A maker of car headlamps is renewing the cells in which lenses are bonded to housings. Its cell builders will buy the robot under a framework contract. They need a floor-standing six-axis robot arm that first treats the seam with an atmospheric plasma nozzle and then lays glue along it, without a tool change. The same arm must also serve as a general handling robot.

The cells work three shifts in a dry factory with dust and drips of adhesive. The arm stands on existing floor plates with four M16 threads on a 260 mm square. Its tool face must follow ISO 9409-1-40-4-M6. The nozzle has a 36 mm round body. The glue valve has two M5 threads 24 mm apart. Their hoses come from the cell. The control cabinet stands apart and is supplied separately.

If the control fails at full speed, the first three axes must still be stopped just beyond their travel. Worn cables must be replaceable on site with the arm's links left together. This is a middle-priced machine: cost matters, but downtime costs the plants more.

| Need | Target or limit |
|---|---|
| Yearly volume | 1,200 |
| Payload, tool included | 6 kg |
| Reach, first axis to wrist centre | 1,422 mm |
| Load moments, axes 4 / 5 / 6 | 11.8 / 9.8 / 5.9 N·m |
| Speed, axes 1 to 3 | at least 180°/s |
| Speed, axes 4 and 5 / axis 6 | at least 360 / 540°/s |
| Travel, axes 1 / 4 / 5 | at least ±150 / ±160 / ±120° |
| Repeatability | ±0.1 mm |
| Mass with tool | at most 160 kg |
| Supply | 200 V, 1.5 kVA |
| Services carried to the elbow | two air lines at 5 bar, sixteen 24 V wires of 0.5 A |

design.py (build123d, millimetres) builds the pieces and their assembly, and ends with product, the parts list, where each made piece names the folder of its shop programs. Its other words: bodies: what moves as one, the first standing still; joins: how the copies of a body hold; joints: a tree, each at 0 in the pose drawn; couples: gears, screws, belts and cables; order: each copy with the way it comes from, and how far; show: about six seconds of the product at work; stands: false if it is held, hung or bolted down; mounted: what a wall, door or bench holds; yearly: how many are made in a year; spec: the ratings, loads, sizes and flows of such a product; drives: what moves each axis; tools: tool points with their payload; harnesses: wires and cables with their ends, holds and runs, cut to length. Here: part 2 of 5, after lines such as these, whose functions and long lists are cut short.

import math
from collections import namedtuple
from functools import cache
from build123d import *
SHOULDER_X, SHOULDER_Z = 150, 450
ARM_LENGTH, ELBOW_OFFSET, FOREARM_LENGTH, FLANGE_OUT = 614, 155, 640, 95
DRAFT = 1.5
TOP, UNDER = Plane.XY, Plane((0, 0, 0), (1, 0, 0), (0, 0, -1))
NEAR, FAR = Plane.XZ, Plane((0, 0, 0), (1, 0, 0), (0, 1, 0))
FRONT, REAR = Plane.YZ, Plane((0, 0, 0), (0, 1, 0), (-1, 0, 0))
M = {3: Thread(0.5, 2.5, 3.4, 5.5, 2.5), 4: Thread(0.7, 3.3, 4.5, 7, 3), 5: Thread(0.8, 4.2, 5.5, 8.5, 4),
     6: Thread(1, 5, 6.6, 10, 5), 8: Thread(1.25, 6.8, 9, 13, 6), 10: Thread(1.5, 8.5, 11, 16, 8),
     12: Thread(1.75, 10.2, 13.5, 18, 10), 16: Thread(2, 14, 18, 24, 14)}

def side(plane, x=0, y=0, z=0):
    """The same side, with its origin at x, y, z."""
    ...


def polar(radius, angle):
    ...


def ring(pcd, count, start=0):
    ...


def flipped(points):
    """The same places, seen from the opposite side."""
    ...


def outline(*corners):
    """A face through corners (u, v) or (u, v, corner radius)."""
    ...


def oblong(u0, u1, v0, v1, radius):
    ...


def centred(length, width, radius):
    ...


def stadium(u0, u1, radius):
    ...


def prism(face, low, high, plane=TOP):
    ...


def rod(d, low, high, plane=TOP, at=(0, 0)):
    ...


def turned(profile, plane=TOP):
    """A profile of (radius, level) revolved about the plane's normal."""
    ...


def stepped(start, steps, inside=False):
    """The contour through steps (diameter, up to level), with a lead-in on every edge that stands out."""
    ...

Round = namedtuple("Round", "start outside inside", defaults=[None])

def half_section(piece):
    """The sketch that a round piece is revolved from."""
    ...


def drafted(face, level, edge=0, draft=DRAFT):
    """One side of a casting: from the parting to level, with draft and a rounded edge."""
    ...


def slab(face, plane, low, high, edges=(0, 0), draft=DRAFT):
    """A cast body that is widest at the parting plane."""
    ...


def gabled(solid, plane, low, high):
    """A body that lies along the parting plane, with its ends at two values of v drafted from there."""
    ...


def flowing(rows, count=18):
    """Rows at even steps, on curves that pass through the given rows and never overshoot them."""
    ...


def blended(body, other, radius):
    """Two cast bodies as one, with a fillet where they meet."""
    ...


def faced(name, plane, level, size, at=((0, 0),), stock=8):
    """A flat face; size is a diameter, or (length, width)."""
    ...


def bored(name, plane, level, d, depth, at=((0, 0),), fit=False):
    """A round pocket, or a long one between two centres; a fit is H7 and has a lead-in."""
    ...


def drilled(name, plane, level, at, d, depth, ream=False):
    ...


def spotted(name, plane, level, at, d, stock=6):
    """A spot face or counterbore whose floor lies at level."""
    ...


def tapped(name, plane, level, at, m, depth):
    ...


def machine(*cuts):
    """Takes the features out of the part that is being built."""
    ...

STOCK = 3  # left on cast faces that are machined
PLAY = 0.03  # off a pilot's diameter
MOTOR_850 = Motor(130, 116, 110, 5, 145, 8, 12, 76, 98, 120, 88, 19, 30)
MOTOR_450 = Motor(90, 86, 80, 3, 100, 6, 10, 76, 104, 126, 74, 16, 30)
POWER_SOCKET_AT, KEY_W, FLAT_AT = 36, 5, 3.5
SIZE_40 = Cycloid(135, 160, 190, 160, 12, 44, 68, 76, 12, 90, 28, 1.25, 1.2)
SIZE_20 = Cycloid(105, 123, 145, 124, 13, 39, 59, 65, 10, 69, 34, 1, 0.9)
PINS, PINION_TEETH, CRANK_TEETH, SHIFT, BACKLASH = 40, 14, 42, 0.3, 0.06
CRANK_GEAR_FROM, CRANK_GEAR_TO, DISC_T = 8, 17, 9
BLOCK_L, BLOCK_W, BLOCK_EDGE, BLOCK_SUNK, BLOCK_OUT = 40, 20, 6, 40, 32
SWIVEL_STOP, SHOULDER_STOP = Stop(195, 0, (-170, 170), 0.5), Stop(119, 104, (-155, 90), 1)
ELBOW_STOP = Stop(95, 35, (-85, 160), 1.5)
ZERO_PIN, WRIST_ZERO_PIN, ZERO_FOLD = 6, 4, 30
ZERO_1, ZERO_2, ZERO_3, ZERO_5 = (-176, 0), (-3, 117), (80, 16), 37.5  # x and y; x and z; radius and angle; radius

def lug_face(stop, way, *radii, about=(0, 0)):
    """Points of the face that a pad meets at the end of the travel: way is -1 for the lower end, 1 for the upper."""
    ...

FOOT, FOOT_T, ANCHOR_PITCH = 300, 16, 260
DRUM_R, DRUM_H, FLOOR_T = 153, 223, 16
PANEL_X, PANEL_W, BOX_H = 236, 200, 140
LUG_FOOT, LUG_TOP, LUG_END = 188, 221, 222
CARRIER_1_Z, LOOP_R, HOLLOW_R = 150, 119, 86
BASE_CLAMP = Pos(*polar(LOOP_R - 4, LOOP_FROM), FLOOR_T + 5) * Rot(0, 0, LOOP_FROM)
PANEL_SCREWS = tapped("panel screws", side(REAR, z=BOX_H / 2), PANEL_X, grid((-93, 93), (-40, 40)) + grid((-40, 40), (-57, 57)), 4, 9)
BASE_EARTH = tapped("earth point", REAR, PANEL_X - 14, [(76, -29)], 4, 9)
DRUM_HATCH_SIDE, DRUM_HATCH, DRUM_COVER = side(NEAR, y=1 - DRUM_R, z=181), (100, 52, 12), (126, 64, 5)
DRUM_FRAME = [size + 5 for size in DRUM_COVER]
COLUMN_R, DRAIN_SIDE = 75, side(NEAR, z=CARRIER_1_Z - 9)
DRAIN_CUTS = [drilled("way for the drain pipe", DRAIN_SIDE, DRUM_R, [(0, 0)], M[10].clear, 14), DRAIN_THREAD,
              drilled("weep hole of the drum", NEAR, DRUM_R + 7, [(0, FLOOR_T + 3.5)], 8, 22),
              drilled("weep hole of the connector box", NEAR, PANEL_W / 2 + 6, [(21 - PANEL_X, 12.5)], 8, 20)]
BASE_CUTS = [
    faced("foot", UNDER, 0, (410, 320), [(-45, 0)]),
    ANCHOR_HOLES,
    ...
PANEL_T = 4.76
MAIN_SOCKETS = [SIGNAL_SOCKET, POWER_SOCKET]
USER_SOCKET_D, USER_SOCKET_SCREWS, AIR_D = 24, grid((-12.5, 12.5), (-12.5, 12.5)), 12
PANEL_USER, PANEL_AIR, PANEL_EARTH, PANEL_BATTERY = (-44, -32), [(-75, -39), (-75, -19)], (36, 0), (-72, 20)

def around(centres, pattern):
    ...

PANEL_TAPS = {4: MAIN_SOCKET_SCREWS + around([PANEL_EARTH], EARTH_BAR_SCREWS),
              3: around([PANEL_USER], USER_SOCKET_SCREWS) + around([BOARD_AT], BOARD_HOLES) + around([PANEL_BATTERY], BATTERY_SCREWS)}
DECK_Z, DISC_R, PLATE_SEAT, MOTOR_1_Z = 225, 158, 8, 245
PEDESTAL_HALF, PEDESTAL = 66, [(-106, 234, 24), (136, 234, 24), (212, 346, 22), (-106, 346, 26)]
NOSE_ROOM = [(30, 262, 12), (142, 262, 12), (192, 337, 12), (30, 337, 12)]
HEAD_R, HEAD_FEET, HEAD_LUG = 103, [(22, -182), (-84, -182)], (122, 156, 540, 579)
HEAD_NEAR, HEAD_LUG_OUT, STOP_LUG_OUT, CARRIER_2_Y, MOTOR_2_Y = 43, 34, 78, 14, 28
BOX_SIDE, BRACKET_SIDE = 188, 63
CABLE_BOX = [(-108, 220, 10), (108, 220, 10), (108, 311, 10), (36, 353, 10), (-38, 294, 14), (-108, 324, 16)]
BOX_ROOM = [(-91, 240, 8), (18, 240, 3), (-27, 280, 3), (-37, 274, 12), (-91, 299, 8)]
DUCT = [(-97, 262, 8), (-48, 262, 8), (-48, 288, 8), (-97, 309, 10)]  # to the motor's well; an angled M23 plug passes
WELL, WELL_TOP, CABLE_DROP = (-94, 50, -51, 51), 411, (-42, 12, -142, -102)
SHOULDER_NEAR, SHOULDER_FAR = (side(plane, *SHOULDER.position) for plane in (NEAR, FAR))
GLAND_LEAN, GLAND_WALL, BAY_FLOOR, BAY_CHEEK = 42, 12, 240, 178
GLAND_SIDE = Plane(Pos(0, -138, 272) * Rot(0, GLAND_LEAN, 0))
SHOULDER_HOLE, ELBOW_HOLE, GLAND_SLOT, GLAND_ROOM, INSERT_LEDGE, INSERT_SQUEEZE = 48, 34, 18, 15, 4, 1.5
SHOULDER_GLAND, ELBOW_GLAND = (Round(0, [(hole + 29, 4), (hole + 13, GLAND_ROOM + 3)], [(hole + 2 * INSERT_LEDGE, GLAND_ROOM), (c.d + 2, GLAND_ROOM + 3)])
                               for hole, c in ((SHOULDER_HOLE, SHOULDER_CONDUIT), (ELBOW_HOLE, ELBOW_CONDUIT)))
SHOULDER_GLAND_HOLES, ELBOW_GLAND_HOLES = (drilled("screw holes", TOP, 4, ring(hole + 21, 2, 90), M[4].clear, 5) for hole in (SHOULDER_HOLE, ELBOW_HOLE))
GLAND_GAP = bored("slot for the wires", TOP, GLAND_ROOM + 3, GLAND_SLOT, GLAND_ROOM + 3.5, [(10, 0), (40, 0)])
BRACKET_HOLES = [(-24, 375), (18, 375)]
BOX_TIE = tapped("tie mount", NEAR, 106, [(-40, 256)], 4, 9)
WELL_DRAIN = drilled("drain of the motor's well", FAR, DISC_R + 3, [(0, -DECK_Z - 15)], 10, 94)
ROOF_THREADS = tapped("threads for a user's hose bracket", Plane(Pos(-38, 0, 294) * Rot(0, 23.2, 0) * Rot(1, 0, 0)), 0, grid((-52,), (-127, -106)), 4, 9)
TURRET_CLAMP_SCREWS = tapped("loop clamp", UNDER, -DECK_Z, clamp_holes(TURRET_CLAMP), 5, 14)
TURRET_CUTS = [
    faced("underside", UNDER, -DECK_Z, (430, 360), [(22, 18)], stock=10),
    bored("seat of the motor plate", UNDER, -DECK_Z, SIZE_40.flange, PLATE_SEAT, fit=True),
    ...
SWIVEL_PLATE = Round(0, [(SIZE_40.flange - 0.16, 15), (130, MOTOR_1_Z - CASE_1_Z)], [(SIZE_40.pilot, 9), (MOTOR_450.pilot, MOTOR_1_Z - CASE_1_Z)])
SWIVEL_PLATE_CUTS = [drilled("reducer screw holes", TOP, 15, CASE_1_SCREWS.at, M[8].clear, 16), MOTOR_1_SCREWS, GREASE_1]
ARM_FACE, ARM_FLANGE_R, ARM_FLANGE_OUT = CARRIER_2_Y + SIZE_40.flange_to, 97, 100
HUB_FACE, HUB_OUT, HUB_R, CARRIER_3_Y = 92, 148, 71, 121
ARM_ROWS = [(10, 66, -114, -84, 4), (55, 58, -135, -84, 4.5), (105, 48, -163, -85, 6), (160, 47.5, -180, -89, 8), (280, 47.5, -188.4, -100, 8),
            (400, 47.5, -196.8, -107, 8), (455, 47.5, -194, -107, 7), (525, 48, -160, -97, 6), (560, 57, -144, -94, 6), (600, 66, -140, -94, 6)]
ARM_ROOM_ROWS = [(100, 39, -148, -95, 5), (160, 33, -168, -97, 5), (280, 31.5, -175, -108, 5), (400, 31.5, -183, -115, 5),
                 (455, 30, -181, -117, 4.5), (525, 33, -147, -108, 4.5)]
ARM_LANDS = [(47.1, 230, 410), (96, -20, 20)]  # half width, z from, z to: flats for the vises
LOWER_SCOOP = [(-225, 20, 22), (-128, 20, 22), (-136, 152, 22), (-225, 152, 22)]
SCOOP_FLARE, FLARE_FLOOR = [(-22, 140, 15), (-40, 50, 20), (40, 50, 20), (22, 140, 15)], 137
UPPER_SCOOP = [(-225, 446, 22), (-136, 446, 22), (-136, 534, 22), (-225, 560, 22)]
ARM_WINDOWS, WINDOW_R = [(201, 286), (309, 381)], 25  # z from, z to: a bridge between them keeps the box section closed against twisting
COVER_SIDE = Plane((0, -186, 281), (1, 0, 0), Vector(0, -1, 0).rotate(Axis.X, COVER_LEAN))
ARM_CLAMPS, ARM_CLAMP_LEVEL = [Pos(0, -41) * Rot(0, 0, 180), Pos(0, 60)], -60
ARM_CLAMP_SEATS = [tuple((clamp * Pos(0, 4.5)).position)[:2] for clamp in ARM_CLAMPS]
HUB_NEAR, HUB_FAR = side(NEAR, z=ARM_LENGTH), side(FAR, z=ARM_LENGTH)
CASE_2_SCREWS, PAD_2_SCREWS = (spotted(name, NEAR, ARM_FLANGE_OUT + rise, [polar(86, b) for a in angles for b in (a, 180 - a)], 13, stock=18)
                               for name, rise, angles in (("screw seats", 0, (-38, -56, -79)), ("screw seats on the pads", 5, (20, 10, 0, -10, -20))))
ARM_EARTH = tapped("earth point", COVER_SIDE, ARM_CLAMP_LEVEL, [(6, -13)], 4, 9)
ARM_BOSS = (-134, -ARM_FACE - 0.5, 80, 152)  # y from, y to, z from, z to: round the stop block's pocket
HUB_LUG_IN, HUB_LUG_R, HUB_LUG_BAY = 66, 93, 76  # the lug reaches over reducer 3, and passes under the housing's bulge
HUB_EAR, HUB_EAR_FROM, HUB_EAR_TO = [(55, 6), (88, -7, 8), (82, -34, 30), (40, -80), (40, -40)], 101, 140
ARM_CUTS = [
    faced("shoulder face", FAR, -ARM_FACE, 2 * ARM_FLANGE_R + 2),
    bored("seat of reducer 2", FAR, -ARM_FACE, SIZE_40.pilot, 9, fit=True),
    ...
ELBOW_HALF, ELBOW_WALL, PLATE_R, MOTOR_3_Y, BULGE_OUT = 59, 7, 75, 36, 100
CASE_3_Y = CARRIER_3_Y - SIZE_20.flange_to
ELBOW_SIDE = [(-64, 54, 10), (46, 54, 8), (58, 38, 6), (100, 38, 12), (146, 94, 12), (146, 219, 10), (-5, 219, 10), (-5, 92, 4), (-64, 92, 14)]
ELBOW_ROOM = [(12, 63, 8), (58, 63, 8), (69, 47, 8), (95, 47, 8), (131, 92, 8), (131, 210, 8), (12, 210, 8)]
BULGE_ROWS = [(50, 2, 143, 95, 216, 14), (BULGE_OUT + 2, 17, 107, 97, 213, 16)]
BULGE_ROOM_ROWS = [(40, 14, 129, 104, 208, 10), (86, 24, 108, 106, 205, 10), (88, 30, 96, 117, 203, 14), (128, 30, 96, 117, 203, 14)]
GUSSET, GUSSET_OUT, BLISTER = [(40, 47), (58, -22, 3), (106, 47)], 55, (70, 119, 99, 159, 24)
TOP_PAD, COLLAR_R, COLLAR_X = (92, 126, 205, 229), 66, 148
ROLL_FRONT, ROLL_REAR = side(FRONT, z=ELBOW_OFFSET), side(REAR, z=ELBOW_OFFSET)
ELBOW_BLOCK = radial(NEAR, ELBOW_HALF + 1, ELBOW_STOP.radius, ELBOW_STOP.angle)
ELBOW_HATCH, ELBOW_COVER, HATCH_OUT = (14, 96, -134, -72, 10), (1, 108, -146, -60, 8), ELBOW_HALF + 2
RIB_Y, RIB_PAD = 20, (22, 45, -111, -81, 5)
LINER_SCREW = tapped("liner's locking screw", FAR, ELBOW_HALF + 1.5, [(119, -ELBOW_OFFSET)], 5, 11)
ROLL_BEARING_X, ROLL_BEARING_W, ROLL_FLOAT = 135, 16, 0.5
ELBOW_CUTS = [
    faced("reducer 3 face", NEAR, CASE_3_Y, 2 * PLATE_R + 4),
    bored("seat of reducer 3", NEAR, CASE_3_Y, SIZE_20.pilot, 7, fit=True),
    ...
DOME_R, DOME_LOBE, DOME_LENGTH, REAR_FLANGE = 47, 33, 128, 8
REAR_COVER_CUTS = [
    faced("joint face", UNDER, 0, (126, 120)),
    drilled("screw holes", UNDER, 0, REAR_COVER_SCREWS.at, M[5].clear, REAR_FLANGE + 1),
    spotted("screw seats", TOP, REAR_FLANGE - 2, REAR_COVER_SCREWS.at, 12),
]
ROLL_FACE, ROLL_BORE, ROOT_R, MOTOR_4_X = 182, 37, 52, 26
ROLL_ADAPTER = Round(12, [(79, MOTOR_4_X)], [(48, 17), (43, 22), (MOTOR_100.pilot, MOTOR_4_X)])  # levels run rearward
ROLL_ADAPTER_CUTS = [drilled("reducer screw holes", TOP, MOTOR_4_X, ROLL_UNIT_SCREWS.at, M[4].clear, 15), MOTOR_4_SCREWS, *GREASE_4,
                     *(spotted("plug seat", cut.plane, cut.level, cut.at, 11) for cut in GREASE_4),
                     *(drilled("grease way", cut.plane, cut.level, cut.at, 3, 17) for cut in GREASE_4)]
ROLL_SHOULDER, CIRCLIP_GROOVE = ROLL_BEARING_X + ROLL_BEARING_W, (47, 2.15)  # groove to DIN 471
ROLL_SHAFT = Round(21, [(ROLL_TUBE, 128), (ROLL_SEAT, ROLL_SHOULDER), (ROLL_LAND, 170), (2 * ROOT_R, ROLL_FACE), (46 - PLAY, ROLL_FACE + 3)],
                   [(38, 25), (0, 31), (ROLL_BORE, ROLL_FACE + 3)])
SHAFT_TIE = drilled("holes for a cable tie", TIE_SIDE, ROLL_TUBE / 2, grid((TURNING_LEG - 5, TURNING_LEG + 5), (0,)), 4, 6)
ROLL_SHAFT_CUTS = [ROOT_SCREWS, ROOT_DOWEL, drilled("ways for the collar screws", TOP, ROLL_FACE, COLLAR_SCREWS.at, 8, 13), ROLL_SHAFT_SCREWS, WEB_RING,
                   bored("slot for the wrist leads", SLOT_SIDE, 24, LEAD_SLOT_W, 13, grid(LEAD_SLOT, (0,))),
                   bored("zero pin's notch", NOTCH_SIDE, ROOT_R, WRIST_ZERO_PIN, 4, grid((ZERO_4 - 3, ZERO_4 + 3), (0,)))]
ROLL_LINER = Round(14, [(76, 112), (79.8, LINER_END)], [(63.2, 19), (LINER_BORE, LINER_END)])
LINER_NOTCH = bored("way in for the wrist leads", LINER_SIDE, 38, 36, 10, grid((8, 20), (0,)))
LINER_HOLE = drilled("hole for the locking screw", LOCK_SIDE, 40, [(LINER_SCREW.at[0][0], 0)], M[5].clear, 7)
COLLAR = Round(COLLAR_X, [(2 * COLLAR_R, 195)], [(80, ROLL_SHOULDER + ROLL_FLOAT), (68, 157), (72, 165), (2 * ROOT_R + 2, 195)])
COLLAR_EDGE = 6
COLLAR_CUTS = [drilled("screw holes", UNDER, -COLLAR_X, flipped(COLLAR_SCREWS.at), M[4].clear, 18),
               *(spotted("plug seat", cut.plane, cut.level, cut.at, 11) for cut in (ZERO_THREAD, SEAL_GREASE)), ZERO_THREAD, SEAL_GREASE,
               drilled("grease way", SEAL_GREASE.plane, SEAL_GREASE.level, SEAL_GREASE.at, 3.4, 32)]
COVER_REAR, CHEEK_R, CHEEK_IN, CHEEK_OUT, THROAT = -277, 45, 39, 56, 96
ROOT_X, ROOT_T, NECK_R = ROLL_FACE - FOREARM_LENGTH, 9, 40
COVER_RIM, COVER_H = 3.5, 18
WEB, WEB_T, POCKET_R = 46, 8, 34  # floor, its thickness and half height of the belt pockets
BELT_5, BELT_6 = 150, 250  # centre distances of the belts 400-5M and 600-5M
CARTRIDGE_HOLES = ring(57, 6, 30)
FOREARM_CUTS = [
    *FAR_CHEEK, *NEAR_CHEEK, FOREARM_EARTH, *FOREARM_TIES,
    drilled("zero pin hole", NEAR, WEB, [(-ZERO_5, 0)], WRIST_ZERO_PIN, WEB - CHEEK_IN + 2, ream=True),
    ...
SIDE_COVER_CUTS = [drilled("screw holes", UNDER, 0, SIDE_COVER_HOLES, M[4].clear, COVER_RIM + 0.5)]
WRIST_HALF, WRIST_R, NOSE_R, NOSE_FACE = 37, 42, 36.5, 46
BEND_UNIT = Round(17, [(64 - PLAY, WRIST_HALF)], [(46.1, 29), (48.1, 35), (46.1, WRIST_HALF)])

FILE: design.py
FLANGE_GENERATOR = Round(43, [(14, 48), (32.9, 55)], [(8, 53), (M[4].clear, 55)])
BEND_UNIT_SCREWS = tapped("reducer 5 screws", FAR, BEND_UNIT.start, ring(56, 6), 3, 7)
FLANGE_UNIT_SCREWS = tapped("reducer 6 screws", UNDER, NOSE_FACE, ring(65, 8, 22.5), 4, 9.5)
# Grease goes in beside reducer 5, crosses the bevel gears and leaves on the opposite side. Reducer 6 has an inlet of its own behind the
# wave generator, and its old grease leaves through the flexspline and the middle of the tool flange
GREASE_5 = [tapped(f"grease {name}", plane, WRIST_R - 2, [(y, 0)], 6, 10) for name, plane, y in (("inlet", FRONT, 2), ("vent", REAR, -17))]
GREASE_6 = tapped("grease inlet of reducer 6", FRONT, NOSE_R - 2, [(0, -39)], 6, 10)
NOSE_SEAT, NOSE_PILOT, SUPPORT_AT = 34, 24, 24.5
NOSE_CARTRIDGE_SCREWS = tapped("nose cartridge screws", UNDER, NOSE_SEAT, ring(31, 3, 90), 3, 7.5)
WRIST_CUTS = [
    faced("far side", FAR, WRIST_HALF, 2 * WRIST_R + 2),
    bored("seat of reducer 5", FAR, WRIST_HALF, 64, WRIST_HALF - BEND_UNIT.start, fit=True),
    BEND_UNIT_SCREWS,
    faced("near side", NEAR, WRIST_HALF, 2 * WRIST_R + 2),
    bored("seat of the support bearing", NEAR, WRIST_HALF, 37 - 0.02, WRIST_HALF - SUPPORT_AT, fit=True),  # N7 for bearing 6805, and its seal
    drilled("zero pin hole", NEAR, WRIST_HALF, [(0, ZERO_5)], WRIST_ZERO_PIN, 8, ream=True),
    faced("nose", UNDER, NOSE_FACE, 2 * NOSE_R + 2),
    bored("seat of reducer 6", UNDER, NOSE_FACE, 38, NOSE_FACE - NOSE_SEAT, fit=True),
    bored("seat of the nose cartridge", UNDER, NOSE_SEAT, NOSE_PILOT, 28, fit=True),
    FLANGE_UNIT_SCREWS, NOSE_CARTRIDGE_SCREWS,
    *(spotted("grease plug seat", cut.plane, cut.level, cut.at, 11) for cut in (*GREASE_5, GREASE_6)),
    *(drilled("grease way", cut.plane, cut.level, cut.at, M[6].core, 26) for cut in GREASE_5),
    *GREASE_5, GREASE_6,
    drilled("grease way of reducer 6", FRONT, GREASE_6.level, GREASE_6.at, 2.5, 17),
]
# Three cartridges each carry a shaft on two bearings 698, whose inner rings alone are pressed. Between the bearings of the two belt shafts a
# lip seal runs on the spacer; the grease presses it against the shoulder of its seat.
# A shim behind each mitre gear is chosen for the backlash, which is felt at the pulley
BEVEL_TEETH, BEVEL_MODULE, BEVEL_BACK, BEVEL_SCREW_AT, SHIM_T = 20, 1, 19.5, 15.5, 0.5
BEND_BEARINGS, CROSS_BEARINGS, NOSE_BEARINGS = (31, 44), (22, 44), (BEVEL_BACK + SHIM_T, 30)
SEAT_698, SUPPORT_SEAT = 19.01, 24.99  # H7 round the outer rings; g5 under bearing 6805
END_FLOAT, SEAL_SEAT, SEAL_SHOULDER, SEAL_BACK = 0.1, 17.01, 15, 11  # the seal's seat is H8, and ends so far beyond the first bearing's start
SUPPORT_FLOAT = 0.5  # reducer 5 alone places the wrist between the cheeks


def bearing_seats(bearings, end, sealed=False):
    first, second = bearings
    between = [(SEAL_SEAT, first + SEAL_BACK), (SEAL_SHOULDER, second - END_FLOAT)] if sealed else [(17, second - END_FLOAT)]
    return [(SEAT_698, first + 6), *between, (SEAT_698, end)]


BEND_CARTRIDGE = Round(BEND_BEARINGS[0], [(26 - PLAY, 38), (48 - PLAY, WEB), (66, 50)], bearing_seats(BEND_BEARINGS, 50, sealed=True))
CROSS_CARTRIDGE = Round(CROSS_BEARINGS[0], [(SUPPORT_SEAT, WRIST_HALF + SUPPORT_FLOAT), (28.5, CHEEK_IN), (48 - PLAY, WEB), (66, 50)],
                        bearing_seats(CROSS_BEARINGS, 50, sealed=True))
NOSE_CARTRIDGE_HOLES = drilled("screw holes", TOP, NOSE_SEAT + 3.5, NOSE_CARTRIDGE_SCREWS.at, M[3].clear, 4)
NOSE_CARTRIDGE = Round(NOSE_BEARINGS[0], [(NOSE_PILOT - PLAY, NOSE_SEAT), (37.5, NOSE_CARTRIDGE_HOLES.level)],
                       bearing_seats(NOSE_BEARINGS, NOSE_CARTRIDGE_HOLES.level))
FLEXSPLINE_SCREWS = drilled("flexspline screw holes", TOP, 50, ring(36, 6), M[4].clear, 13)
CROSS_CARTRIDGE_CUTS = [drilled("flange screw holes", TOP, 50, CARTRIDGE_HOLES, M[4].clear, 5)]
BEND_CARTRIDGE_CUTS = [*CROSS_CARTRIDGE_CUTS, FLEXSPLINE_SCREWS]
PULLEY_TEETH, BELT_PITCH, BELT_FROM, BELT_W = 20, 5, 57.2, 9  # HTD 5M
# Groove H5M to ISO 13050: depth, root radius, its centre off the middle, flank angle, tip radius
GROOVE_DEPTH, GROOVE_ROOT, GROOVE_OFFSET, GROOVE_FLANK, GROOVE_TIP = 2.01, 1.27, 0.32, 6, 0.51
PULLEY_D, PULLEY_HUB, PULLEY_TEETH_FROM, PULLEY_END, PULLEY_SCREW_AT = 30.7, 20, 56.7, 67, 53.2
PULLEY = Round(50, [(11, 50.8), (PULLEY_HUB, 55.5), (36, PULLEY_TEETH_FROM), (PULLEY_D, PULLEY_END)], [(8.02, PULLEY_END)])
PULLEY_CUTS = [tapped("set screw", side(FRONT, z=PULLEY_SCREW_AT), PULLEY_HUB / 2, [(0, 0)], 3, 7.5)]
PULLEY_FLANGE_D, PULLEY_FLANGE_T = 36, 1.21
# The seats are k5. A wave generator slides onto its flat, and a screw in the shaft's end draws it against the collar.
SHAFT_END, SEAT, HUB_SEAT = PULLEY_END - 0.2, 8.005, 7.99
BEND_SHAFT, BEND_FLATS = Round(21.2, [(HUB_SEAT, 29), (11, BEND_BEARINGS[0]), (SEAT, SHAFT_END)]), [(18, 28), (51, 68)]
CROSS_SHAFT, CROSS_FLATS = Round(9, [(SEAT, BEVEL_BACK + SHIM_T), (11, CROSS_BEARINGS[0]), (SEAT, SHAFT_END)]), [(8, 18.5), (51, 68)]
NOSE_SHAFT, NOSE_FLATS = Round(9, [(SEAT, 36), (11, 43), (HUB_SEAT, 52.8)]), [(8, 18.5), (44, 56)]
SHAFT_THREAD = tapped("end screw", TOP, SHAFT_END, [(0, 0)], 4, 8.5)
BEND_HUB_THREAD = tapped("wave generator screw", UNDER, -BEND_SHAFT.start, [(0, 0)], 4, 9)
NOSE_HUB_THREAD = tapped("wave generator screw", TOP, NOSE_SHAFT.outside[-1][1], [(0, 0)], 4, 9)
NOSE_CAP = Round(56, [(2 * NOSE_R, 78)], [(56, 70.5), (42, 74), (47, 78)])
NOSE_CAP_CUTS = [drilled("screw holes", TOP, 78, FLANGE_UNIT_SCREWS.at, M[4].clear, 23)]
# The two pins of a forked gauge enter the rims of the nose cap and of the tool flange
CAP_ZERO, FLANGE_ZERO = (drilled("zero pin hole", side(REAR, z=level), radius, [(0, 0)], WRIST_ZERO_PIN, 5, ream=True) for level, radius in ((73, NOSE_R), (85, 25)))
# Tool face to ISO 9409-1-40-4-M6: pilot 50, recess 25 H7, four M6 and a dowel hole 6 H7 on a circle of 40
TOOL_FLANGE = Round(71, [(40, 80), (50, FLANGE_OUT)], [(31, 75), (0, 84), (25, FLANGE_OUT)])
TOOL_SCREWS = tapped("tool screws", TOP, FLANGE_OUT, ring(40, 4, 45), 6, 9.5)
FLANGE_SCREWS = drilled("reducer screw holes", UNDER, -75, ring(16, 6), M[4].clear, 10)
VENT_6 = tapped("grease vent", TOP, 84, [(0, 0)], 4, 11)
TOOL_DOWEL = drilled("dowel hole", TOP, FLANGE_OUT, [(20, 0)], 6, 8, ream=True)
TOOL_FLANGE_CUTS = [TOOL_SCREWS, TOOL_DOWEL, VENT_6, FLANGE_SCREWS]


def flats(spans):
    return [faced("flat", FRONT, FLAT_AT, (10, high - low), [(0, (low + high) / 2)], stock=1) for low, high in spans]


# ---------------------------------------------------------------- tool, about the flange face
POST, POST_END, ADAPTER_T = 20, -155, 8
NOZZLE_X, NOZZLE_D, NOZZLE_TIP = 86, 36, -278
CLAMP_T, CLAMP_LEVELS, CLAMP_WALL, CLAMP_EAR, CLAMP_SLIT = 24, (-40, POST_END), 5, 14, 2
TOOL_ADAPTER = Round(-ADAPTER_T, [(56, 0), (25 - PLAY, 4)])
POST_SCREWS = tapped("adapter screws", TOP, -ADAPTER_T, ring(11, 2, 90), 5, 13)
# The spigot centres the adapter, and a diamond pin only clocks it: its lands lie across the radius, along which it gives 0.04 each way
DIAMOND_D, DIAMOND_LAND, DIAMOND_WAIST, DIAMOND_L = 5.98, 1.5, 4.8, 6
SHANK_D, SHANK_L = 6.02, 5  # it is pressed into a hole that ends in a step
ADAPTER_DOWEL = drilled("dowel hole", TOP, 0, TOOL_DOWEL.at, TOOL_DOWEL.size, SHANK_L + 0.5, ream=True)
TOOL_ADAPTER_CUTS = [drilled("flange screw holes", TOP, 0, TOOL_SCREWS.at, M[6].clear, 9), ADAPTER_DOWEL,
                     drilled("knock-out hole", TOP, 0, TOOL_DOWEL.at, 3, ADAPTER_T + 1),
                     spotted("post screw seats", TOP, -2, POST_SCREWS.at, 9), drilled("post screw holes", TOP, -2, POST_SCREWS.at, M[5].clear, 7)]
CLAMP_THREADS = tapped("post screws", side(REAR, z=CLAMP_T / 2), -POST / 2, ring(12, 2, 90), 5, 12)
POST_HOLES = drilled("clamp screw holes", REAR, POST / 2, around([(0, -z - CLAMP_T / 2) for z in CLAMP_LEVELS], CLAMP_THREADS.at), M[5].clear, POST + 1)
VALVE_PLATE_SCREWS = tapped("valve plate screws", REAR, POST / 2, [(0, 50), (0, 64)], 5, 13)
POST_CUTS = [POST_SCREWS, POST_HOLES, VALVE_PLATE_SCREWS]
PINCH = side(NEAR, NOZZLE_X + NOZZLE_D / 2 + 10, 0, CLAMP_T / 2)
NOZZLE_CLAMP_CUTS = [bored("nozzle bore", TOP, CLAMP_T, NOZZLE_D, CLAMP_T + 1, [(NOZZLE_X, 0)], fit=True), CLAMP_THREADS,
                     drilled("pinch screw hole", PINCH, CLAMP_EAR / 2, [(0, 0)], M[4].clear, CLAMP_EAR / 2),
                     tapped("pinch screw", PINCH, -CLAMP_SLIT / 2, [(0, 0)], 4, 8)]
VALVE_BLOCK, VALVE_PLATE_T = 30, 6.35
VALVE = Pos((VALVE_BLOCK - POST) / 2, -84, -50) * Rot(-8, 0, 0)
VALVE_THREADS, VALVE_PORTS, VALVE_ELBOW = [(0, -12), (0, 12)], (17, 6), 38
VALVE_HOLES = [tuple(REAR.to_local_coords((VALVE * Pos(0, y, z)).position))[:2] for y, z in VALVE_THREADS]
VALVE_PLATE = [(10, 43, 3), (10, 72, 3), (-100, 72, 8), (-95, 31, 5), (-60, 31, 8), (-40, 43, 8)]


# ---------------------------------------------------------------- castings: bodies as poured, and their rooms
@cache
def base_body():
    foot = drafted(oblong(-FOOT / 2, FOOT / 2, -FOOT / 2, FOOT / 2, 20), FOOT_T + STOCK, 3).translate((0, 0, -STOCK))
    drum = turned([(0, -STOCK), (DRUM_R, -STOCK), (DRUM_R - 4.2, DRUM_H + STOCK), (0, DRUM_H + STOCK)])
    box = drafted(oblong(-PANEL_X - 5.5, -60, -PANEL_W / 2 - 6, PANEL_W / 2 + 6, 6), BOX_H + STOCK, 6).translate((0, 0, -STOCK))
    rib = drafted(oblong(-LUG_END - 8, -110, -28, 28, 10), LUG_FOOT - 100).translate((0, 0, 100))
    flank = [(*p, 2) for p in lug_face(SWIVEL_STOP, 1, 140, LUG_END)]
    lug = drafted(outline(*flank, *((u, -v, r) for u, v, r in flank[::-1])), LUG_TOP - LUG_FOOT + 2).translate((0, 0, LUG_FOOT - 2))
    buttress = Solid.make_loft([(Pos(-SWIVEL_STOP.radius, 0, z) * centred(thick, wide, 5)).outer_wire()
                                for z, thick, wide in ((BOX_H - 4, 24, PANEL_W - 8), (BOX_H + 10, 23, PANEL_W - 10), (LUG_FOOT - 2, 21, 50))], ruled=True)
    pad = prism(centred(*DRUM_FRAME), -25, STOCK, DRUM_HATCH_SIDE)
    return foot.fuse(blended(blended(drum, box, 8), rib, 5)).fuse(lug, buttress).fuse(pad)


@cache
def base_rooms():
    """The ring-shaped cable channel with the connector box that opens into it, and the hollow of the column, whose foot flares into the floor."""
    r, top = DRUM_R - 7, DRUM_H + 30
    channel = turned([(93, FLOOR_T, 10), (r, FLOOR_T, 6), (r - 4, top), (0, top), (0, CARRIER_1_Z + 9), (COLUMN_R, CARRIER_1_Z + 9),
                      (COLUMN_R, CARRIER_1_Z - 20, 6), (69, CARRIER_1_Z - 40, 6), (74, 56, 30)])
    box = prism(oblong(-PANEL_W / 2 + 4, PANEL_W / 2 - 4, 9, BOX_H - 7, 8), -PANEL_X + 12, -104, FRONT)
    box = box.cut(turned([(0, 0), (DRUM_R + 30, 0), (DRUM_R - 4, FLOOR_T + 1), (0, FLOOR_T + 1)]))
    mouth = prism(oblong(-PANEL_W / 2 + 13, PANEL_W / 2 - 13, 20, BOX_H - 20, 8), -PANEL_X - 35, -PANEL_X + 20, FRONT)
    hollow = turned([(0, -STOCK), (HOLLOW_R, -STOCK), (63, 50, 30), (60, CARRIER_1_Z - 24, 4), (0, CARRIER_1_Z - 24)])
    earth_lug = prism(oblong(66, PANEL_W / 2, -38, 0, 4), BASE_EARTH.level - 15, BASE_EARTH.level - 3, REAR)
    earth_boss = rod(12, BASE_EARTH.level - 5, BASE_EARTH.level + 2.5, REAR, BASE_EARTH.at[0])
    hatch = prism(centred(*DRUM_HATCH), -30, 30, DRUM_HATCH_SIDE)
    return [channel.fuse(box, mouth, hatch).cut(BASE_CLAMP * rod(46, -12, 2), earth_lug, earth_boss), hollow]


def make_base():
    with BuildPart() as base:
        add(base_body())
        add(base_rooms(), mode=Mode.SUBTRACT)
        machine(*BASE_CUTS, *DRAIN_CUTS)
    return base.part


def head_outline(radius, *feet):
    """A round head about the origin, with tangents down to the feet: the front one first."""
    tangent = lambda foot, way: polar(radius, math.degrees(math.atan2(foot[1], foot[0]) + way * math.acos(radius / math.hypot(*foot))))
    front, rear = tangent(feet[0], 1), tangent(feet[-1], -1)
    with BuildSketch(mode=Mode.PRIVATE) as sketch:
        with BuildLine():
            Polyline(rear, *feet[::-1], front)
            ThreePointArc(front, (0, radius), rear)
        make_face()
        fillet([sketch.vertices().sort_by_distance((*foot, 0))[0] for foot in feet], 8)
    return sketch.face() if sketch.face().normal_at().Z > 0 else -sketch.face()


def guard_bay():
    """The room in front of the gland, open above and to the front."""
    wall = GLAND_SIDE.offset(-2)
    foot, top = (wall.from_local_coords(((z - wall.origin.Z) / wall.x_dir.Z, 0)) for z in (BAY_FLOOR, 370))
    return prism(outline((foot.X, foot.Z, 4), (130, foot.Z), (130, top.Z), (top.X, top.Z)), STOP_LUG_OUT - 2, BAY_CHEEK, NEAR)


@cache
def turret_body():
    disc = turned([(0, DECK_Z - 8), (DISC_R, DECK_Z - 8), (DISC_R, DECK_Z + 11, 4), (104, DECK_Z + 20, 12), (98, DECK_Z + 32, 5), (0, DECK_Z + 45)])
    disc = gabled(disc, NEAR, DECK_Z - 5.8, DECK_Z + 60)
    pedestal = slab(outline(*PEDESTAL), NEAR, -PEDESTAL_HALF, PEDESTAL_HALF, (18, 18))
    head = slab(head_outline(HEAD_R, *HEAD_FEET), side(NEAR, SHOULDER_X, 0, SHOULDER_Z), -MOTOR_2_Y + 1, HEAD_NEAR, (16, 5))
    seat = turned([(0, 10), (85, 10), (84, MOTOR_2_Y + STOCK), (0, MOTOR_2_Y + STOCK)], SHOULDER_FAR)
    box = slab(outline(*CABLE_BOX), NEAR, -30, BOX_SIDE + STOCK, (8, 2), 1).cut(guard_bay()).solid()
    cheek = box.faces().filter_by_position(Axis.Y, -BAY_CHEEK - 0.1, -BAY_CHEEK + 0.1)[0]
    rim = [edge for edge in cheek.edges() if edge.center().Z > BAY_FLOOR + 5 and GLAND_SIDE.to_local_coords(edge.center()).Z > 0]
    box = box.fillet(3, rim).fuse(rod(SHOULDER_HOLE + 26, -6, STOCK, GLAND_SIDE))
    lug = slab(oblong(*HEAD_LUG, 5), NEAR, -4, HEAD_LUG_OUT, (4, 4))
    rib = slab(oblong(-42, 40, 330, 392, 14), NEAR, 1 - BRACKET_SIDE, BRACKET_SIDE - 1, (3, 3))
    stop = slab(oblong(116, SWIVEL_STOP.radius + 33, DECK_Z - 5, DECK_Z + BLOCK_SUNK + 20, 6), NEAR, -32, 32, (4, 4))
    tab = slab(oblong(ZERO_1[0] - 10, -140, DECK_Z - 4, DECK_Z + 15, 3), NEAR, -11, 11, (2, 2))
    rear, front = ([(*p, r) for p in lug_face(SHOULDER_STOP, way, 98, 134, about=(SHOULDER_X, SHOULDER_Z))] for way, r in ((1, 3), (-1, 6)))
    lugs = [slab(outline(*rear, (35, 385, 4), (35, 322, 4), (104, 322, 4)), NEAR, -3, STOP_LUG_OUT, draft=1),
            slab(outline(*front[::-1], (150, 345, 30), (112, 345, 8), (112, 290, 12), (176, 290, 24)), NEAR, -3, STOP_LUG_OUT, (0, 4), 1)]
    pads = [turned([(0, 50), (12, 50), (11, BRACKET_SIDE + 2), (0, BRACKET_SIDE + 2)], side(plane, x, 0, z)) for plane in (NEAR, FAR) for x, z in BRACKET_HOLES]
    pads += [rod(14, DECK_Z + 8, DECK_Z + 22, TOP, at) for at in flipped(TURRET_CLAMP_SCREWS.at)]
    spout = turned([(0, 40), (12, 40), (9.5, WELL_DRAIN.level, 2), (0, WELL_DRAIN.level)], side(FAR, z=-WELL_DRAIN.at[0][1]))
    shroud = turned([(0, CARRIER_2_Y + STOCK), (63, CARRIER_2_Y + STOCK), (64, CARRIER_2_Y + 10), (84, CARRIER_2_Y + 10, 2), (85, 50), (0, 50)], SHOULDER_NEAR)
    pilot = turned([(0, 11), (50, 11, 3), (52, 35), (0, 35)], SHOULDER_FAR)
    return blended(blended(blended(pedestal, head, 8), lug, 3), disc, 5).fuse(box).fuse(rib, stop, tab, seat, spout).fuse(*pads, *lugs).cut(shroud, pilot)


@cache
def turret_room():
    """The motor's well with a way for the grease gun, the hollow of the pedestal and the cable box."""
    well = prism(oblong(*WELL, 12), DECK_Z + 43, WELL_TOP)
    throat = turned([(0, DECK_Z - 35), (69, DECK_Z - 35), (69, MOTOR_1_Z + 4, 4), (61, MOTOR_1_Z + 11, 4), (57, DECK_Z + 53), (0, DECK_Z + 53)])
    hollow = prism(oblong(-96, 56, DECK_Z + 36, 336, 14), -PEDESTAL_HALF + 8, PEDESTAL_HALF - 8, NEAR)
    nose = prism(outline(*NOSE_ROOM), -PEDESTAL_HALF + 10, PEDESTAL_HALF - 10, NEAR)
    box = prism(outline(*BOX_ROOM), 104, BOX_SIDE + 30, NEAR)
    duct = prism(outline(*DUCT), 40, 150, NEAR)
    drop = prism(oblong(*CABLE_DROP, 16), DECK_Z - 30, DECK_Z + 19)
    grease_way = prism(oblong(-66, -40, -37, 37, 9), MOTOR_1_Z + 2, DECK_Z + 48)
    room = well.fuse(throat, grease_way, hollow.fillet(12, hollow.edges().filter_by(Plane.XZ)),
                     nose.fillet(11, nose.edges().filter_by(Plane.XZ)), box, duct, drop, rod(SHOULDER_HOLE - 2 * STOCK, -GLAND_WALL - 3, 6, GLAND_SIDE))
    return room.cut(rod(15, BOX_TIE.level - 6, BOX_TIE.level + 2, NEAR, BOX_TIE.at[0]))


def make_turret():
    with BuildPart() as turret:
        add(turret_body())
        add(turret_room(), mode=Mode.SUBTRACT)
        machine(*TURRET_CUTS, ROOF_THREADS)
    return turret.part


def shank(rows):
    """A loft through full, nearly square sections that lean in from the parting by the draft."""
    def section(z, half, outer, inner, fullness):
        middle, deep, slope = (outer + inner) / 2, (inner - outer) / 2, math.tan(math.radians(DRAFT))
        unit = [Vector(c, s) / (abs(c) ** fullness + abs(s) ** fullness) ** (1 / fullness) for c, s in (polar(1, a) for a in range(-90, 91, 15))]
        return Wire([Edge.make_spline([Vector(way * half * p.X, middle + way * (deep - slope * half * p.X) * p.Y, z) for p in unit],
                                      [Vector(way * k, way * slope) * half * 0.26 for k in (1, -1)], parameters=list(range(13)), scale=False) for way in (1, -1)])
    return Solid.make_loft([section(*row) for row in flowing(rows)])


def hub_lug_outline():
    """The lug that stops the elbow both ways."""
    front, rear = lug_face(ELBOW_STOP, -1, 101, 50), lug_face(ELBOW_STOP, 1, 50, HUB_LUG_R - 1.5)
    with BuildSketch(mode=Mode.PRIVATE) as sketch:
        with BuildLine():
            Polyline((0, -HUB_LUG_R), *front, *rear)
            RadiusArc(rear[1], (0, -HUB_LUG_R), -HUB_LUG_R - 6)
        make_face()
        fillet([sketch.vertices().sort_by_distance((*corner, 0))[0] for corner in (front[0], rear[1])], 2)
    return sketch.face()


def hub_bay():
    """The room for reducer 3 inside that lug."""
    return rod(2 * HUB_LUG_BAY, 40, HUB_FACE - 1.5, HUB_NEAR)


@cache
def arm_body():
    flange = turned([(0, 70), (ARM_FLANGE_R, 70), (ARM_FLANGE_R, ARM_FLANGE_OUT + 0.5, 4), (74, ARM_FLANGE_OUT + 3.5, 6), (68, 121, 13), (0, 133)], NEAR)
    hub = turned([(0, 80), (HUB_R, 80), (HUB_R, HUB_OUT - 2.5, 9), (0, HUB_OUT + 9)], HUB_NEAR)
    parting = Plane((0, 0, 0), (0, 0, 1), (1, 0, 0))
    pads = slab(oblong(-39, 39, 90, PAD_2_SCREWS.level + 4, 4), parting, -100, 100) & rod(2 * ARM_FLANGE_R - 5, 80, 120, NEAR)
    lands = [prism(oblong(-200, -70, low, high, 1), way * half, way * 110, FRONT) for half, low, high in ARM_LANDS for way in (1, -1)]
    lug = gabled(prism(hub_lug_outline(), 50, 130, HUB_NEAR), parting, HUB_LUG_IN, 116).cut(hub_bay())
    ear = gabled(prism(outline(*HUB_EAR), 90, 150, HUB_NEAR), parting, HUB_EAR_FROM, HUB_EAR_TO)
    boss = slab(oblong(*ARM_BOSS, 8), FRONT, -62, 14, (5, 5))
    arm = shank(ARM_ROWS).fuse(gabled(hub, parting, HUB_FACE - 4.5, HUB_OUT + 2.5), gabled(flange, parting, ARM_FACE - 5, 125) + pads)
    return arm.fuse(lug).fuse(ear).fuse(boss).cut(*lands)


@cache
def arm_mouths():
    """The two scoops that the conduits leave by, and the two windows under the cover."""
    scoops = [slab(outline(*scoop), FRONT, -half, half, (19, 19)) for scoop, half in ((LOWER_SCOOP, 25), (UPPER_SCOOP, 23))]
    return *scoops, *(prism(stadium(low + WINDOW_R, high - WINDOW_R, WINDOW_R), 160, 215, Plane((0, 0, 0), (0, 0, 1), NEAR.z_dir)) for low, high in ARM_WINDOWS)


@cache
def arm_room():
    pads = [rod(46, -95, ARM_CLAMP_LEVEL + 2, COVER_SIDE, centre) for centre in ARM_CLAMP_SEATS]
    pads += [rod(12, -95, ARM_CLAMP_LEVEL + 2, COVER_SIDE, ARM_EARTH.at[0]), prism(oblong(*ARM_BOSS, 8), -60, 6, FRONT).translate((0, 2, -2))]
    flare = prism(outline(*SCOOP_FLARE), FLARE_FLOOR, 190, NEAR)
    return shank(ARM_ROOM_ROWS).fuse(*arm_mouths()).fuse(flare.fillet(14, flare.faces().sort_by(Axis.Y)[-1].edges())).cut(*pads)


def make_lower_arm():
    with BuildPart() as arm:
        add(arm_body())
        add(arm_room(), mode=Mode.SUBTRACT)
        machine(*ARM_CUTS)
    return arm.part


@cache
def elbow_body():
    case = slab(outline(*ELBOW_SIDE), NEAR, -ELBOW_HALF, ELBOW_HALF, (7, 7))
    bulge = Solid.make_loft([(NEAR.offset(level) * oblong(*row)).outer_wire() for level, *row in BULGE_ROWS], ruled=True)
    bulge = bulge.fillet(6, bulge.faces().sort_by(Axis.Y)[0].edges())
    plate = turned([(35, MOTOR_3_Y - STOCK), (PLATE_R + 1, MOTOR_3_Y - STOCK), (PLATE_R, CASE_3_Y + 2), (36, CASE_3_Y + 2)], NEAR)
    nose = turned([(0, 128), (COLLAR_R - 7, 128), (COLLAR_R, 138, 4), (COLLAR_R, COLLAR_X + STOCK), (0, COLLAR_X + STOCK + 2)], ROLL_FRONT)
    pad = slab(oblong(*TOP_PAD, 4), NEAR, -22, 22, (3, 3))
    gusset = NEAR.offset(MOTOR_3_Y - STOCK).location * drafted(outline(*GUSSET), GUSSET_OUT - MOTOR_3_Y + STOCK, 4)
    mark = NEAR.offset(50).location * drafted(oblong(132, COLLAR_X - 0.5, ELBOW_OFFSET - 6, ELBOW_OFFSET + 6, 3), COLLAR_R - 46, 1)
    blister = NEAR.offset(50).location * drafted(oblong(*BLISTER), BULGE_OUT - 51, 6)
    hatch = FAR.offset(50).location * drafted(oblong(*ELBOW_COVER), HATCH_OUT + STOCK - 50)
    boss = turned([(0, 50), (7.5, 50), (7, HATCH_OUT + STOCK), (0, HATCH_OUT + STOCK)], side(FAR, LINER_SCREW.at[0][0], 0, ELBOW_OFFSET))
    stop = prism(oblong(-27, 18, -19, 10, 8), -BLOCK_SUNK - 8, -20, ELBOW_BLOCK)
    return blended(blended(blended(case, pad, 4), bulge, 6), nose, 3).fuse(plate, gusset, mark).fuse(blister, hatch, boss, stop)

@cache
def elbow_room():
    """The room round the roll shaft, with its four mouths."""
    room = prism(outline(*ELBOW_ROOM), ELBOW_WALL - ELBOW_HALF, ELBOW_HALF - ELBOW_WALL, NEAR)
    room = room.fillet(5, room.edges().filter_by(Plane.XZ))
    bulge = Solid.make_loft([(NEAR.offset(level) * oblong(*row)).outer_wire() for level, *row in BULGE_ROOM_ROWS], ruled=True)
    boss = prism(oblong(-40, 29, -40, 24, 8), -BLOCK_SUNK - 6, 0, ELBOW_BLOCK).fuse(prism(stadium(-20, 10, 8), -BLOCK_SUNK - 20, -5, ELBOW_BLOCK))
    rib = prism(oblong(0, *RIB_PAD[1:]), RIB_Y - 13, RIB_Y - STOCK, FAR).fuse(prism(oblong(*RIB_PAD), RIB_Y - 5, RIB_Y + 2, FAR))
    hatch = prism(oblong(*ELBOW_HATCH), 40, HATCH_OUT + 28, FAR)
    return room.fuse(bulge, hatch, rod(56, -35, 30, ROLL_FRONT), rod(73, 110, COLLAR_X + 35, ROLL_FRONT)).cut(boss, rib)


def make_elbow_housing():
    with BuildPart() as housing:
        add(elbow_body())
        add(elbow_room(), mode=Mode.SUBTRACT)
        machine(*ELBOW_CUTS)
    return housing.part


def egg(radius, lobe):
    """The section of the rear cover's dome: round about the motor, with a lobe for its leads."""
    lean = math.degrees(math.asin((radius - lobe) / DOME_LOBE))
    big, small = polar(radius, 90 + lean), Vector(polar(lobe, 90 + lean)) - Vector(DOME_LOBE, 0)
    with BuildSketch(mode=Mode.PRIVATE) as sketch:
        with BuildLine():
            ThreePointArc((big[0], -big[1]), (radius, 0), big)
            Line(big, small)
            ThreePointArc(small, (-DOME_LOBE - lobe, 0), (small.X, -small.Y))
            Line((small.X, -small.Y), (big[0], -big[1]))
        make_face()
    return sketch.face()


@cache
def rear_cover_body():
    flange = drafted(oblong(-62, 57, -57, 57, 12), REAR_FLANGE + 2, 2).translate((0, 0, -2))
    dome = drafted(egg(DOME_R, 24), DOME_LENGTH - 2, 20).translate((0, 0, 2))
    return blended(flange, dome, 2)


@cache
def rear_cover_room():
    return drafted(egg(DOME_R - 4, 20), DOME_LENGTH - 2, 16).translate((0, 0, -2))


def make_rear_cover():
    with BuildPart() as cover:
        add(rear_cover_body())
        add(rear_cover_room(), mode=Mode.SUBTRACT)
        machine(*REAR_COVER_CUTS)
    return cover.part


@cache
def forearm_body():
    beam = slab(stadium(COVER_REAR, 0, CHEEK_R + 1.5), NEAR, -CHEEK_OUT - 2, CHEEK_OUT + 2)
    seat = ROOT_X + ROOT_T + STOCK
    neck = turned([(0, ROOT_X - 8), (ROOT_R + STOCK, ROOT_X - 8), (ROOT_R + STOCK, seat, 1), (NECK_R - 1, seat, 2),
                   (NECK_R + 1, COVER_REAR + 5), (0, COVER_REAR + 5)], FRONT)
    rib = slab(oblong(ROOT_X + 3, COVER_REAR - 10, -7, 7, 4.5), NEAR, -NECK_R - 4, NECK_R + 4, (3, 3))
    return blended(beam, gabled(neck, Plane.ZX, ROOT_X - 4, 0), 5).fuse(rib)


@cache
def forearm_room():
    """The bore of the neck, the motor room, a window at both ends of each motor, and the two belt pockets."""
    neck = rod(2 * NECK_R - 13, ROOT_X + 14, COVER_REAR - 10, FRONT)
    mouth = rod(ROLL_BORE, ROOT_X - 35, COVER_REAR, FRONT)
    room = prism(outline((COVER_REAR - 39, -40, 38), (-THROAT - 6, -40, 6), (-THROAT - 6, 40, 6), (COVER_REAR - 39, 40, 38)), WEB_T - WEB, WEB - WEB_T, NEAR)
    windows = [prism(outline((-span - rear, -31.5, r), (34 - span, -31.5, 9), (34 - span, 31.5, 9), (-span - rear, 31.5, r)), 0, WEB + 2, plane)
               for plane, span, rear, r in ((FAR, BELT_5, 34, 9), (NEAR, BELT_5, 50, 9), (NEAR, BELT_6, 34, 9), (FAR, BELT_6, 57, 30))]
    pockets = [prism(stadium(COVER_REAR, 0, POCKET_R - 1.5), WEB + 1.5, CHEEK_OUT + 22, plane) for plane in (NEAR, FAR)]
    return neck.fuse(mouth, room, *windows, *pockets, rod(42, -CHEEK_OUT, CHEEK_OUT, NEAR))


@cache
def fork_gap():
    return prism(oblong(-THROAT, 75, -CHEEK_IN, CHEEK_IN, 10), -65, 65)


def make_forearm():
    with BuildPart() as forearm:
        add(forearm_body())
        add([forearm_room(), fork_gap()], mode=Mode.SUBTRACT)
        machine(*FOREARM_CUTS)
    return forearm.part


@cache
def side_cover_body():
    rim = drafted(stadium(COVER_REAR, 0, CHEEK_R), COVER_RIM, 1.5, 3)
    return blended(rim, drafted(stadium(COVER_REAR, 0, 34.8), COVER_H - 1, 5, 12).translate((0, 0, 1)), 1.5)


@cache
def side_cover_room():
    return drafted(stadium(COVER_REAR, 0, 32), COVER_H - 2.5, 3, 12)


def make_side_cover():
    with BuildPart() as cover:
        add(side_cover_body())
        add(side_cover_room(), mode=Mode.SUBTRACT)
        machine(*SIDE_COVER_CUTS)
    return cover.part


@cache
def wrist_body():
    barrel = gabled(rod(2 * WRIST_R, -50, 50, NEAR), Plane((0, 0, 0), (0, 0, 1), (1, 0, 0)), -WRIST_HALF - STOCK, WRIST_HALF + STOCK)
    return barrel.fuse(gabled(rod(2 * NOSE_R, 0, 55, UNDER), FRONT, -NOSE_FACE - STOCK, 10))


@cache
def wrist_room():
    """The room of the bevel gears and the rough seat of reducer 5"""
    return turned([(0, -65), (15.5, -65), (15.5, 20), (29, 20, 3), (29, 65), (0, 65)], FAR)


def make_wrist_body():
    with BuildPart() as wrist:
        add(wrist_body())
        add(wrist_room(), mode=Mode.SUBTRACT)
        machine(*WRIST_CUTS)
    return wrist.part


# ---------------------------------------------------------------- turned pieces
def round_piece(piece, cuts=()):
    with BuildPart() as part:
        revolve(half_section(piece), Axis.Z)
        machine(*cuts)
    return part.part


def make_swivel_plate():
    return round_piece(SWIVEL_PLATE, SWIVEL_PLATE_CUTS)


def make_shoulder_gland():
    return round_piece(SHOULDER_GLAND, [SHOULDER_GLAND_HOLES, GLAND_GAP])


def make_elbow_gland():
    return round_piece(ELBOW_GLAND, [ELBOW_GLAND_HOLES, GLAND_GAP])


def make_roll_adapter():
    return round_piece(ROLL_ADAPTER, ROLL_ADAPTER_CUTS)


def make_roll_shaft():
    d, width = CIRCLIP_GROOVE
    with BuildPart() as shaft:
        revolve(half_section(ROLL_SHAFT), Axis.Z)
        with BuildSketch(Plane.XY.offset(ROLL_BEARING_X)):
            Circle(d)
            Circle(d / 2, mode=Mode.SUBTRACT)
        extrude(amount=-width, mode=Mode.SUBTRACT)
        machine(*ROLL_SHAFT_CUTS, SHAFT_TIE)
    return shaft.part


def make_roll_liner():
    return round_piece(ROLL_LINER, [LINER_NOTCH, LINER_HOLE])


def make_roll_collar():
    front = COLLAR.outside[-1][1]
    outside = [*stepped(COLLAR.start, COLLAR.outside)[:2], (COLLAR_R, front, COLLAR_EDGE)]
    with BuildPart() as collar:
        revolve(Plane.XZ * outline(*outside, *stepped(COLLAR.start, COLLAR.inside, inside=True)[::-1]), Axis.Z)
        machine(*COLLAR_CUTS)
    return collar.part


def make_bend_cartridge():
    return round_piece(BEND_CARTRIDGE, BEND_CARTRIDGE_CUTS)


def make_cross_cartridge():
    return round_piece(CROSS_CARTRIDGE, CROSS_CARTRIDGE_CUTS)


def make_nose_cartridge():
    return round_piece(NOSE_CARTRIDGE, [NOSE_CARTRIDGE_HOLES])


def make_bend_shaft():
    return round_piece(BEND_SHAFT, [SHAFT_THREAD, BEND_HUB_THREAD, *flats(BEND_FLATS)])


def make_cross_shaft():
    return round_piece(CROSS_SHAFT, [SHAFT_THREAD, *flats(CROSS_FLATS)])


def make_nose_shaft():
    return round_piece(NOSE_SHAFT, [NOSE_HUB_THREAD, *flats(NOSE_FLATS)])


def make_nose_cap():
    return round_piece(NOSE_CAP, [*NOSE_CAP_CUTS, CAP_ZERO])


def make_tool_flange():
    return round_piece(TOOL_FLANGE, [*TOOL_FLANGE_CUTS, FLANGE_ZERO])


def make_tool_adapter():
    return round_piece(TOOL_ADAPTER, TOOL_ADAPTER_CUTS)


@cache
def groove_outline():
    """One groove on +x, with its rounded tips, closed outside the rim."""
    rim, slope = PULLEY_D / 2, math.tan(math.radians(GROOVE_FLANK))
    foot = GROOVE_OFFSET + GROOVE_ROOT * math.tan(math.radians(45 - GROOVE_FLANK / 2))
    tip = polar(rim + 0.02, math.degrees(math.asin((foot + GROOVE_DEPTH * slope) / rim)))
    half = [(rim - GROOVE_DEPTH, foot, GROOVE_ROOT), (*tip, GROOVE_TIP), polar(rim + 0.02, 8.8), polar(rim + 3, 8.8)]
    return outline(*half, *((u, -v, *radius) for u, v, *radius in half[::-1]))


@cache
def make_pulley():
    groove = groove_outline()
    with BuildPart() as pulley:
        revolve(half_section(PULLEY), Axis.Z)
        with BuildSketch(Plane.XY.offset(PULLEY_TEETH_FROM)):
            with PolarLocations(0, PULLEY_TEETH):
                add(groove)
        extrude(amount=PULLEY_END - PULLEY_TEETH_FROM, mode=Mode.SUBTRACT)
        machine(*PULLEY_CUTS)
    return pulley.part


def gear_outline(module, teeth, shift):
    """Involute teeth of 20 degrees, the first one on +x."""
    pitch, pressure = module * teeth / 2, math.radians(20)
    base, root, tip = pitch * math.cos(pressure), pitch + module * (shift - 1.25), pitch + module * (shift + 1)
    involute = lambda r: math.tan(math.acos(base / r)) - math.acos(base / r)
    thickness = module * (math.pi / 2 + 2 * shift * math.tan(pressure)) - BACKLASH / 2
    half = lambda r: math.degrees(thickness / (2 * pitch) + involute(pitch) - involute(max(r, base)))
    radii = [root + (tip - root) * k / 5 for k in range(6)]
    edges = []
    for k in range(teeth):
        a, b = 360 * k / teeth, 360 * (k + 1) / teeth
        rising, falling = [polar(r, a - half(r)) for r in radii], [polar(r, a + half(r)) for r in radii[::-1]]
        edges += [Edge.make_spline([Vector(p) for p in rising]), Edge.make_line(rising[-1], falling[0]),
                  Edge.make_spline([Vector(p) for p in falling]), Edge.make_line(falling[-1], polar(root, b - half(root)))]
    return Face(Wire(edges))


# An input gear's levels run from its motor's flange face
InputGear = namedtuple("InputGear", "motor size tip")
SLEEVE_FROM, SLEEVE_TO, PINION_W = 7, 36, 11
STEP_D, STEP_FROM = 23, 32  # the sleeve steps down under the hob's run-out
KEYWAY_TO, KEYWAY_DEPTH, RUN_OUT_D = 26, 2.3, 6  # keyway for the motors' keys DIN 6885 A 5 x 5, and the cross hole that it ends in
SWIVEL_GEAR = InputGear(MOTOR_450, SIZE_40, MOTOR_1_Z - CARRIER_1_Z - CRANK_GEAR_FROM + 1)
SHOULDER_GEAR = InputGear(MOTOR_850, SIZE_40, MOTOR_2_Y + CARRIER_2_Y + CRANK_GEAR_TO + 1)
ELBOW_GEAR = InputGear(MOTOR_450, SIZE_20, CARRIER_3_Y - MOTOR_3_Y - CRANK_GEAR_FROM + 1)


def gear_blank(gear):
    module, shaft = gear.size.module, gear.motor.shaft
    return Round(SLEEVE_FROM, [(shaft + 11, STEP_FROM), (STEP_D, SLEEVE_TO), (module * (PINION_TEETH - 2.4), gear.tip - PINION_W),
                               (module * (PINION_TEETH + 2 + 2 * SHIFT), gear.tip)], [(shaft, gear.motor.reach), (M[5].clear, gear.tip)])


def keyway_run_out(gear):
    sleeve = gear_blank(gear).outside[0][0]
    return drilled("keyway's run-out", FRONT, sleeve / 2, [(0, KEYWAY_TO)], RUN_OUT_D, (sleeve - gear.motor.shaft) / 2 + 1)


def input_gear(gear):
    keyway = gear.motor.shaft / 2 + KEYWAY_DEPTH
    with BuildPart() as part:
        revolve(half_section(gear_blank(gear)), Axis.Z)
        with BuildSketch(Plane.XY.offset(gear.tip)):
            Circle(gear.size.module * PINION_TEETH)
            add(gear_outline(gear.size.module, PINION_TEETH, SHIFT), mode=Mode.SUBTRACT)
        extrude(amount=-PINION_W, mode=Mode.SUBTRACT)
        with BuildSketch(Plane.XY.offset(SLEEVE_FROM)):
            Rectangle(keyway, KEY_W, align=(Align.MIN, Align.CENTER))
        extrude(amount=KEYWAY_TO - SLEEVE_FROM, mode=Mode.SUBTRACT)
        machine(keyway_run_out(gear))
    return part.part


def make_swivel_gear():
    return input_gear(SWIVEL_GEAR)


def make_shoulder_gear():
    return input_gear(SHOULDER_GEAR)


def make_elbow_gear():
    return input_gear(ELBOW_GEAR)


# ---------------------------------------------------------------- laser-cut pieces
def keyholed(face, at, d, slot, angle):
    """The face with a hole, and a slot from there out through its edge."""
    with BuildSketch(mode=Mode.PRIVATE) as sketch:
        add(face)
        with Locations(at):
            Circle(d / 2, mode=Mode.SUBTRACT)
            Rectangle(2 * d, slot, rotation=angle, align=(Align.MIN, Align.CENTER), mode=Mode.SUBTRACT)
    return sketch.face()


Flat = namedtuple("Flat", "outline thickness holes taps windows", defaults=[{}, []])
PANEL_FLAT = Flat(oblong(-PANEL_W / 2, PANEL_W / 2, -64, 64, 6), PANEL_T, {M[4].clear: PANEL_SCREWS.at, USER_SOCKET_D: [PANEL_USER], AIR_D + 0.4: PANEL_AIR},
                  PANEL_TAPS, [Pos(*s.at) * centred(*s.cut_out, 2) for s in MAIN_SOCKETS])
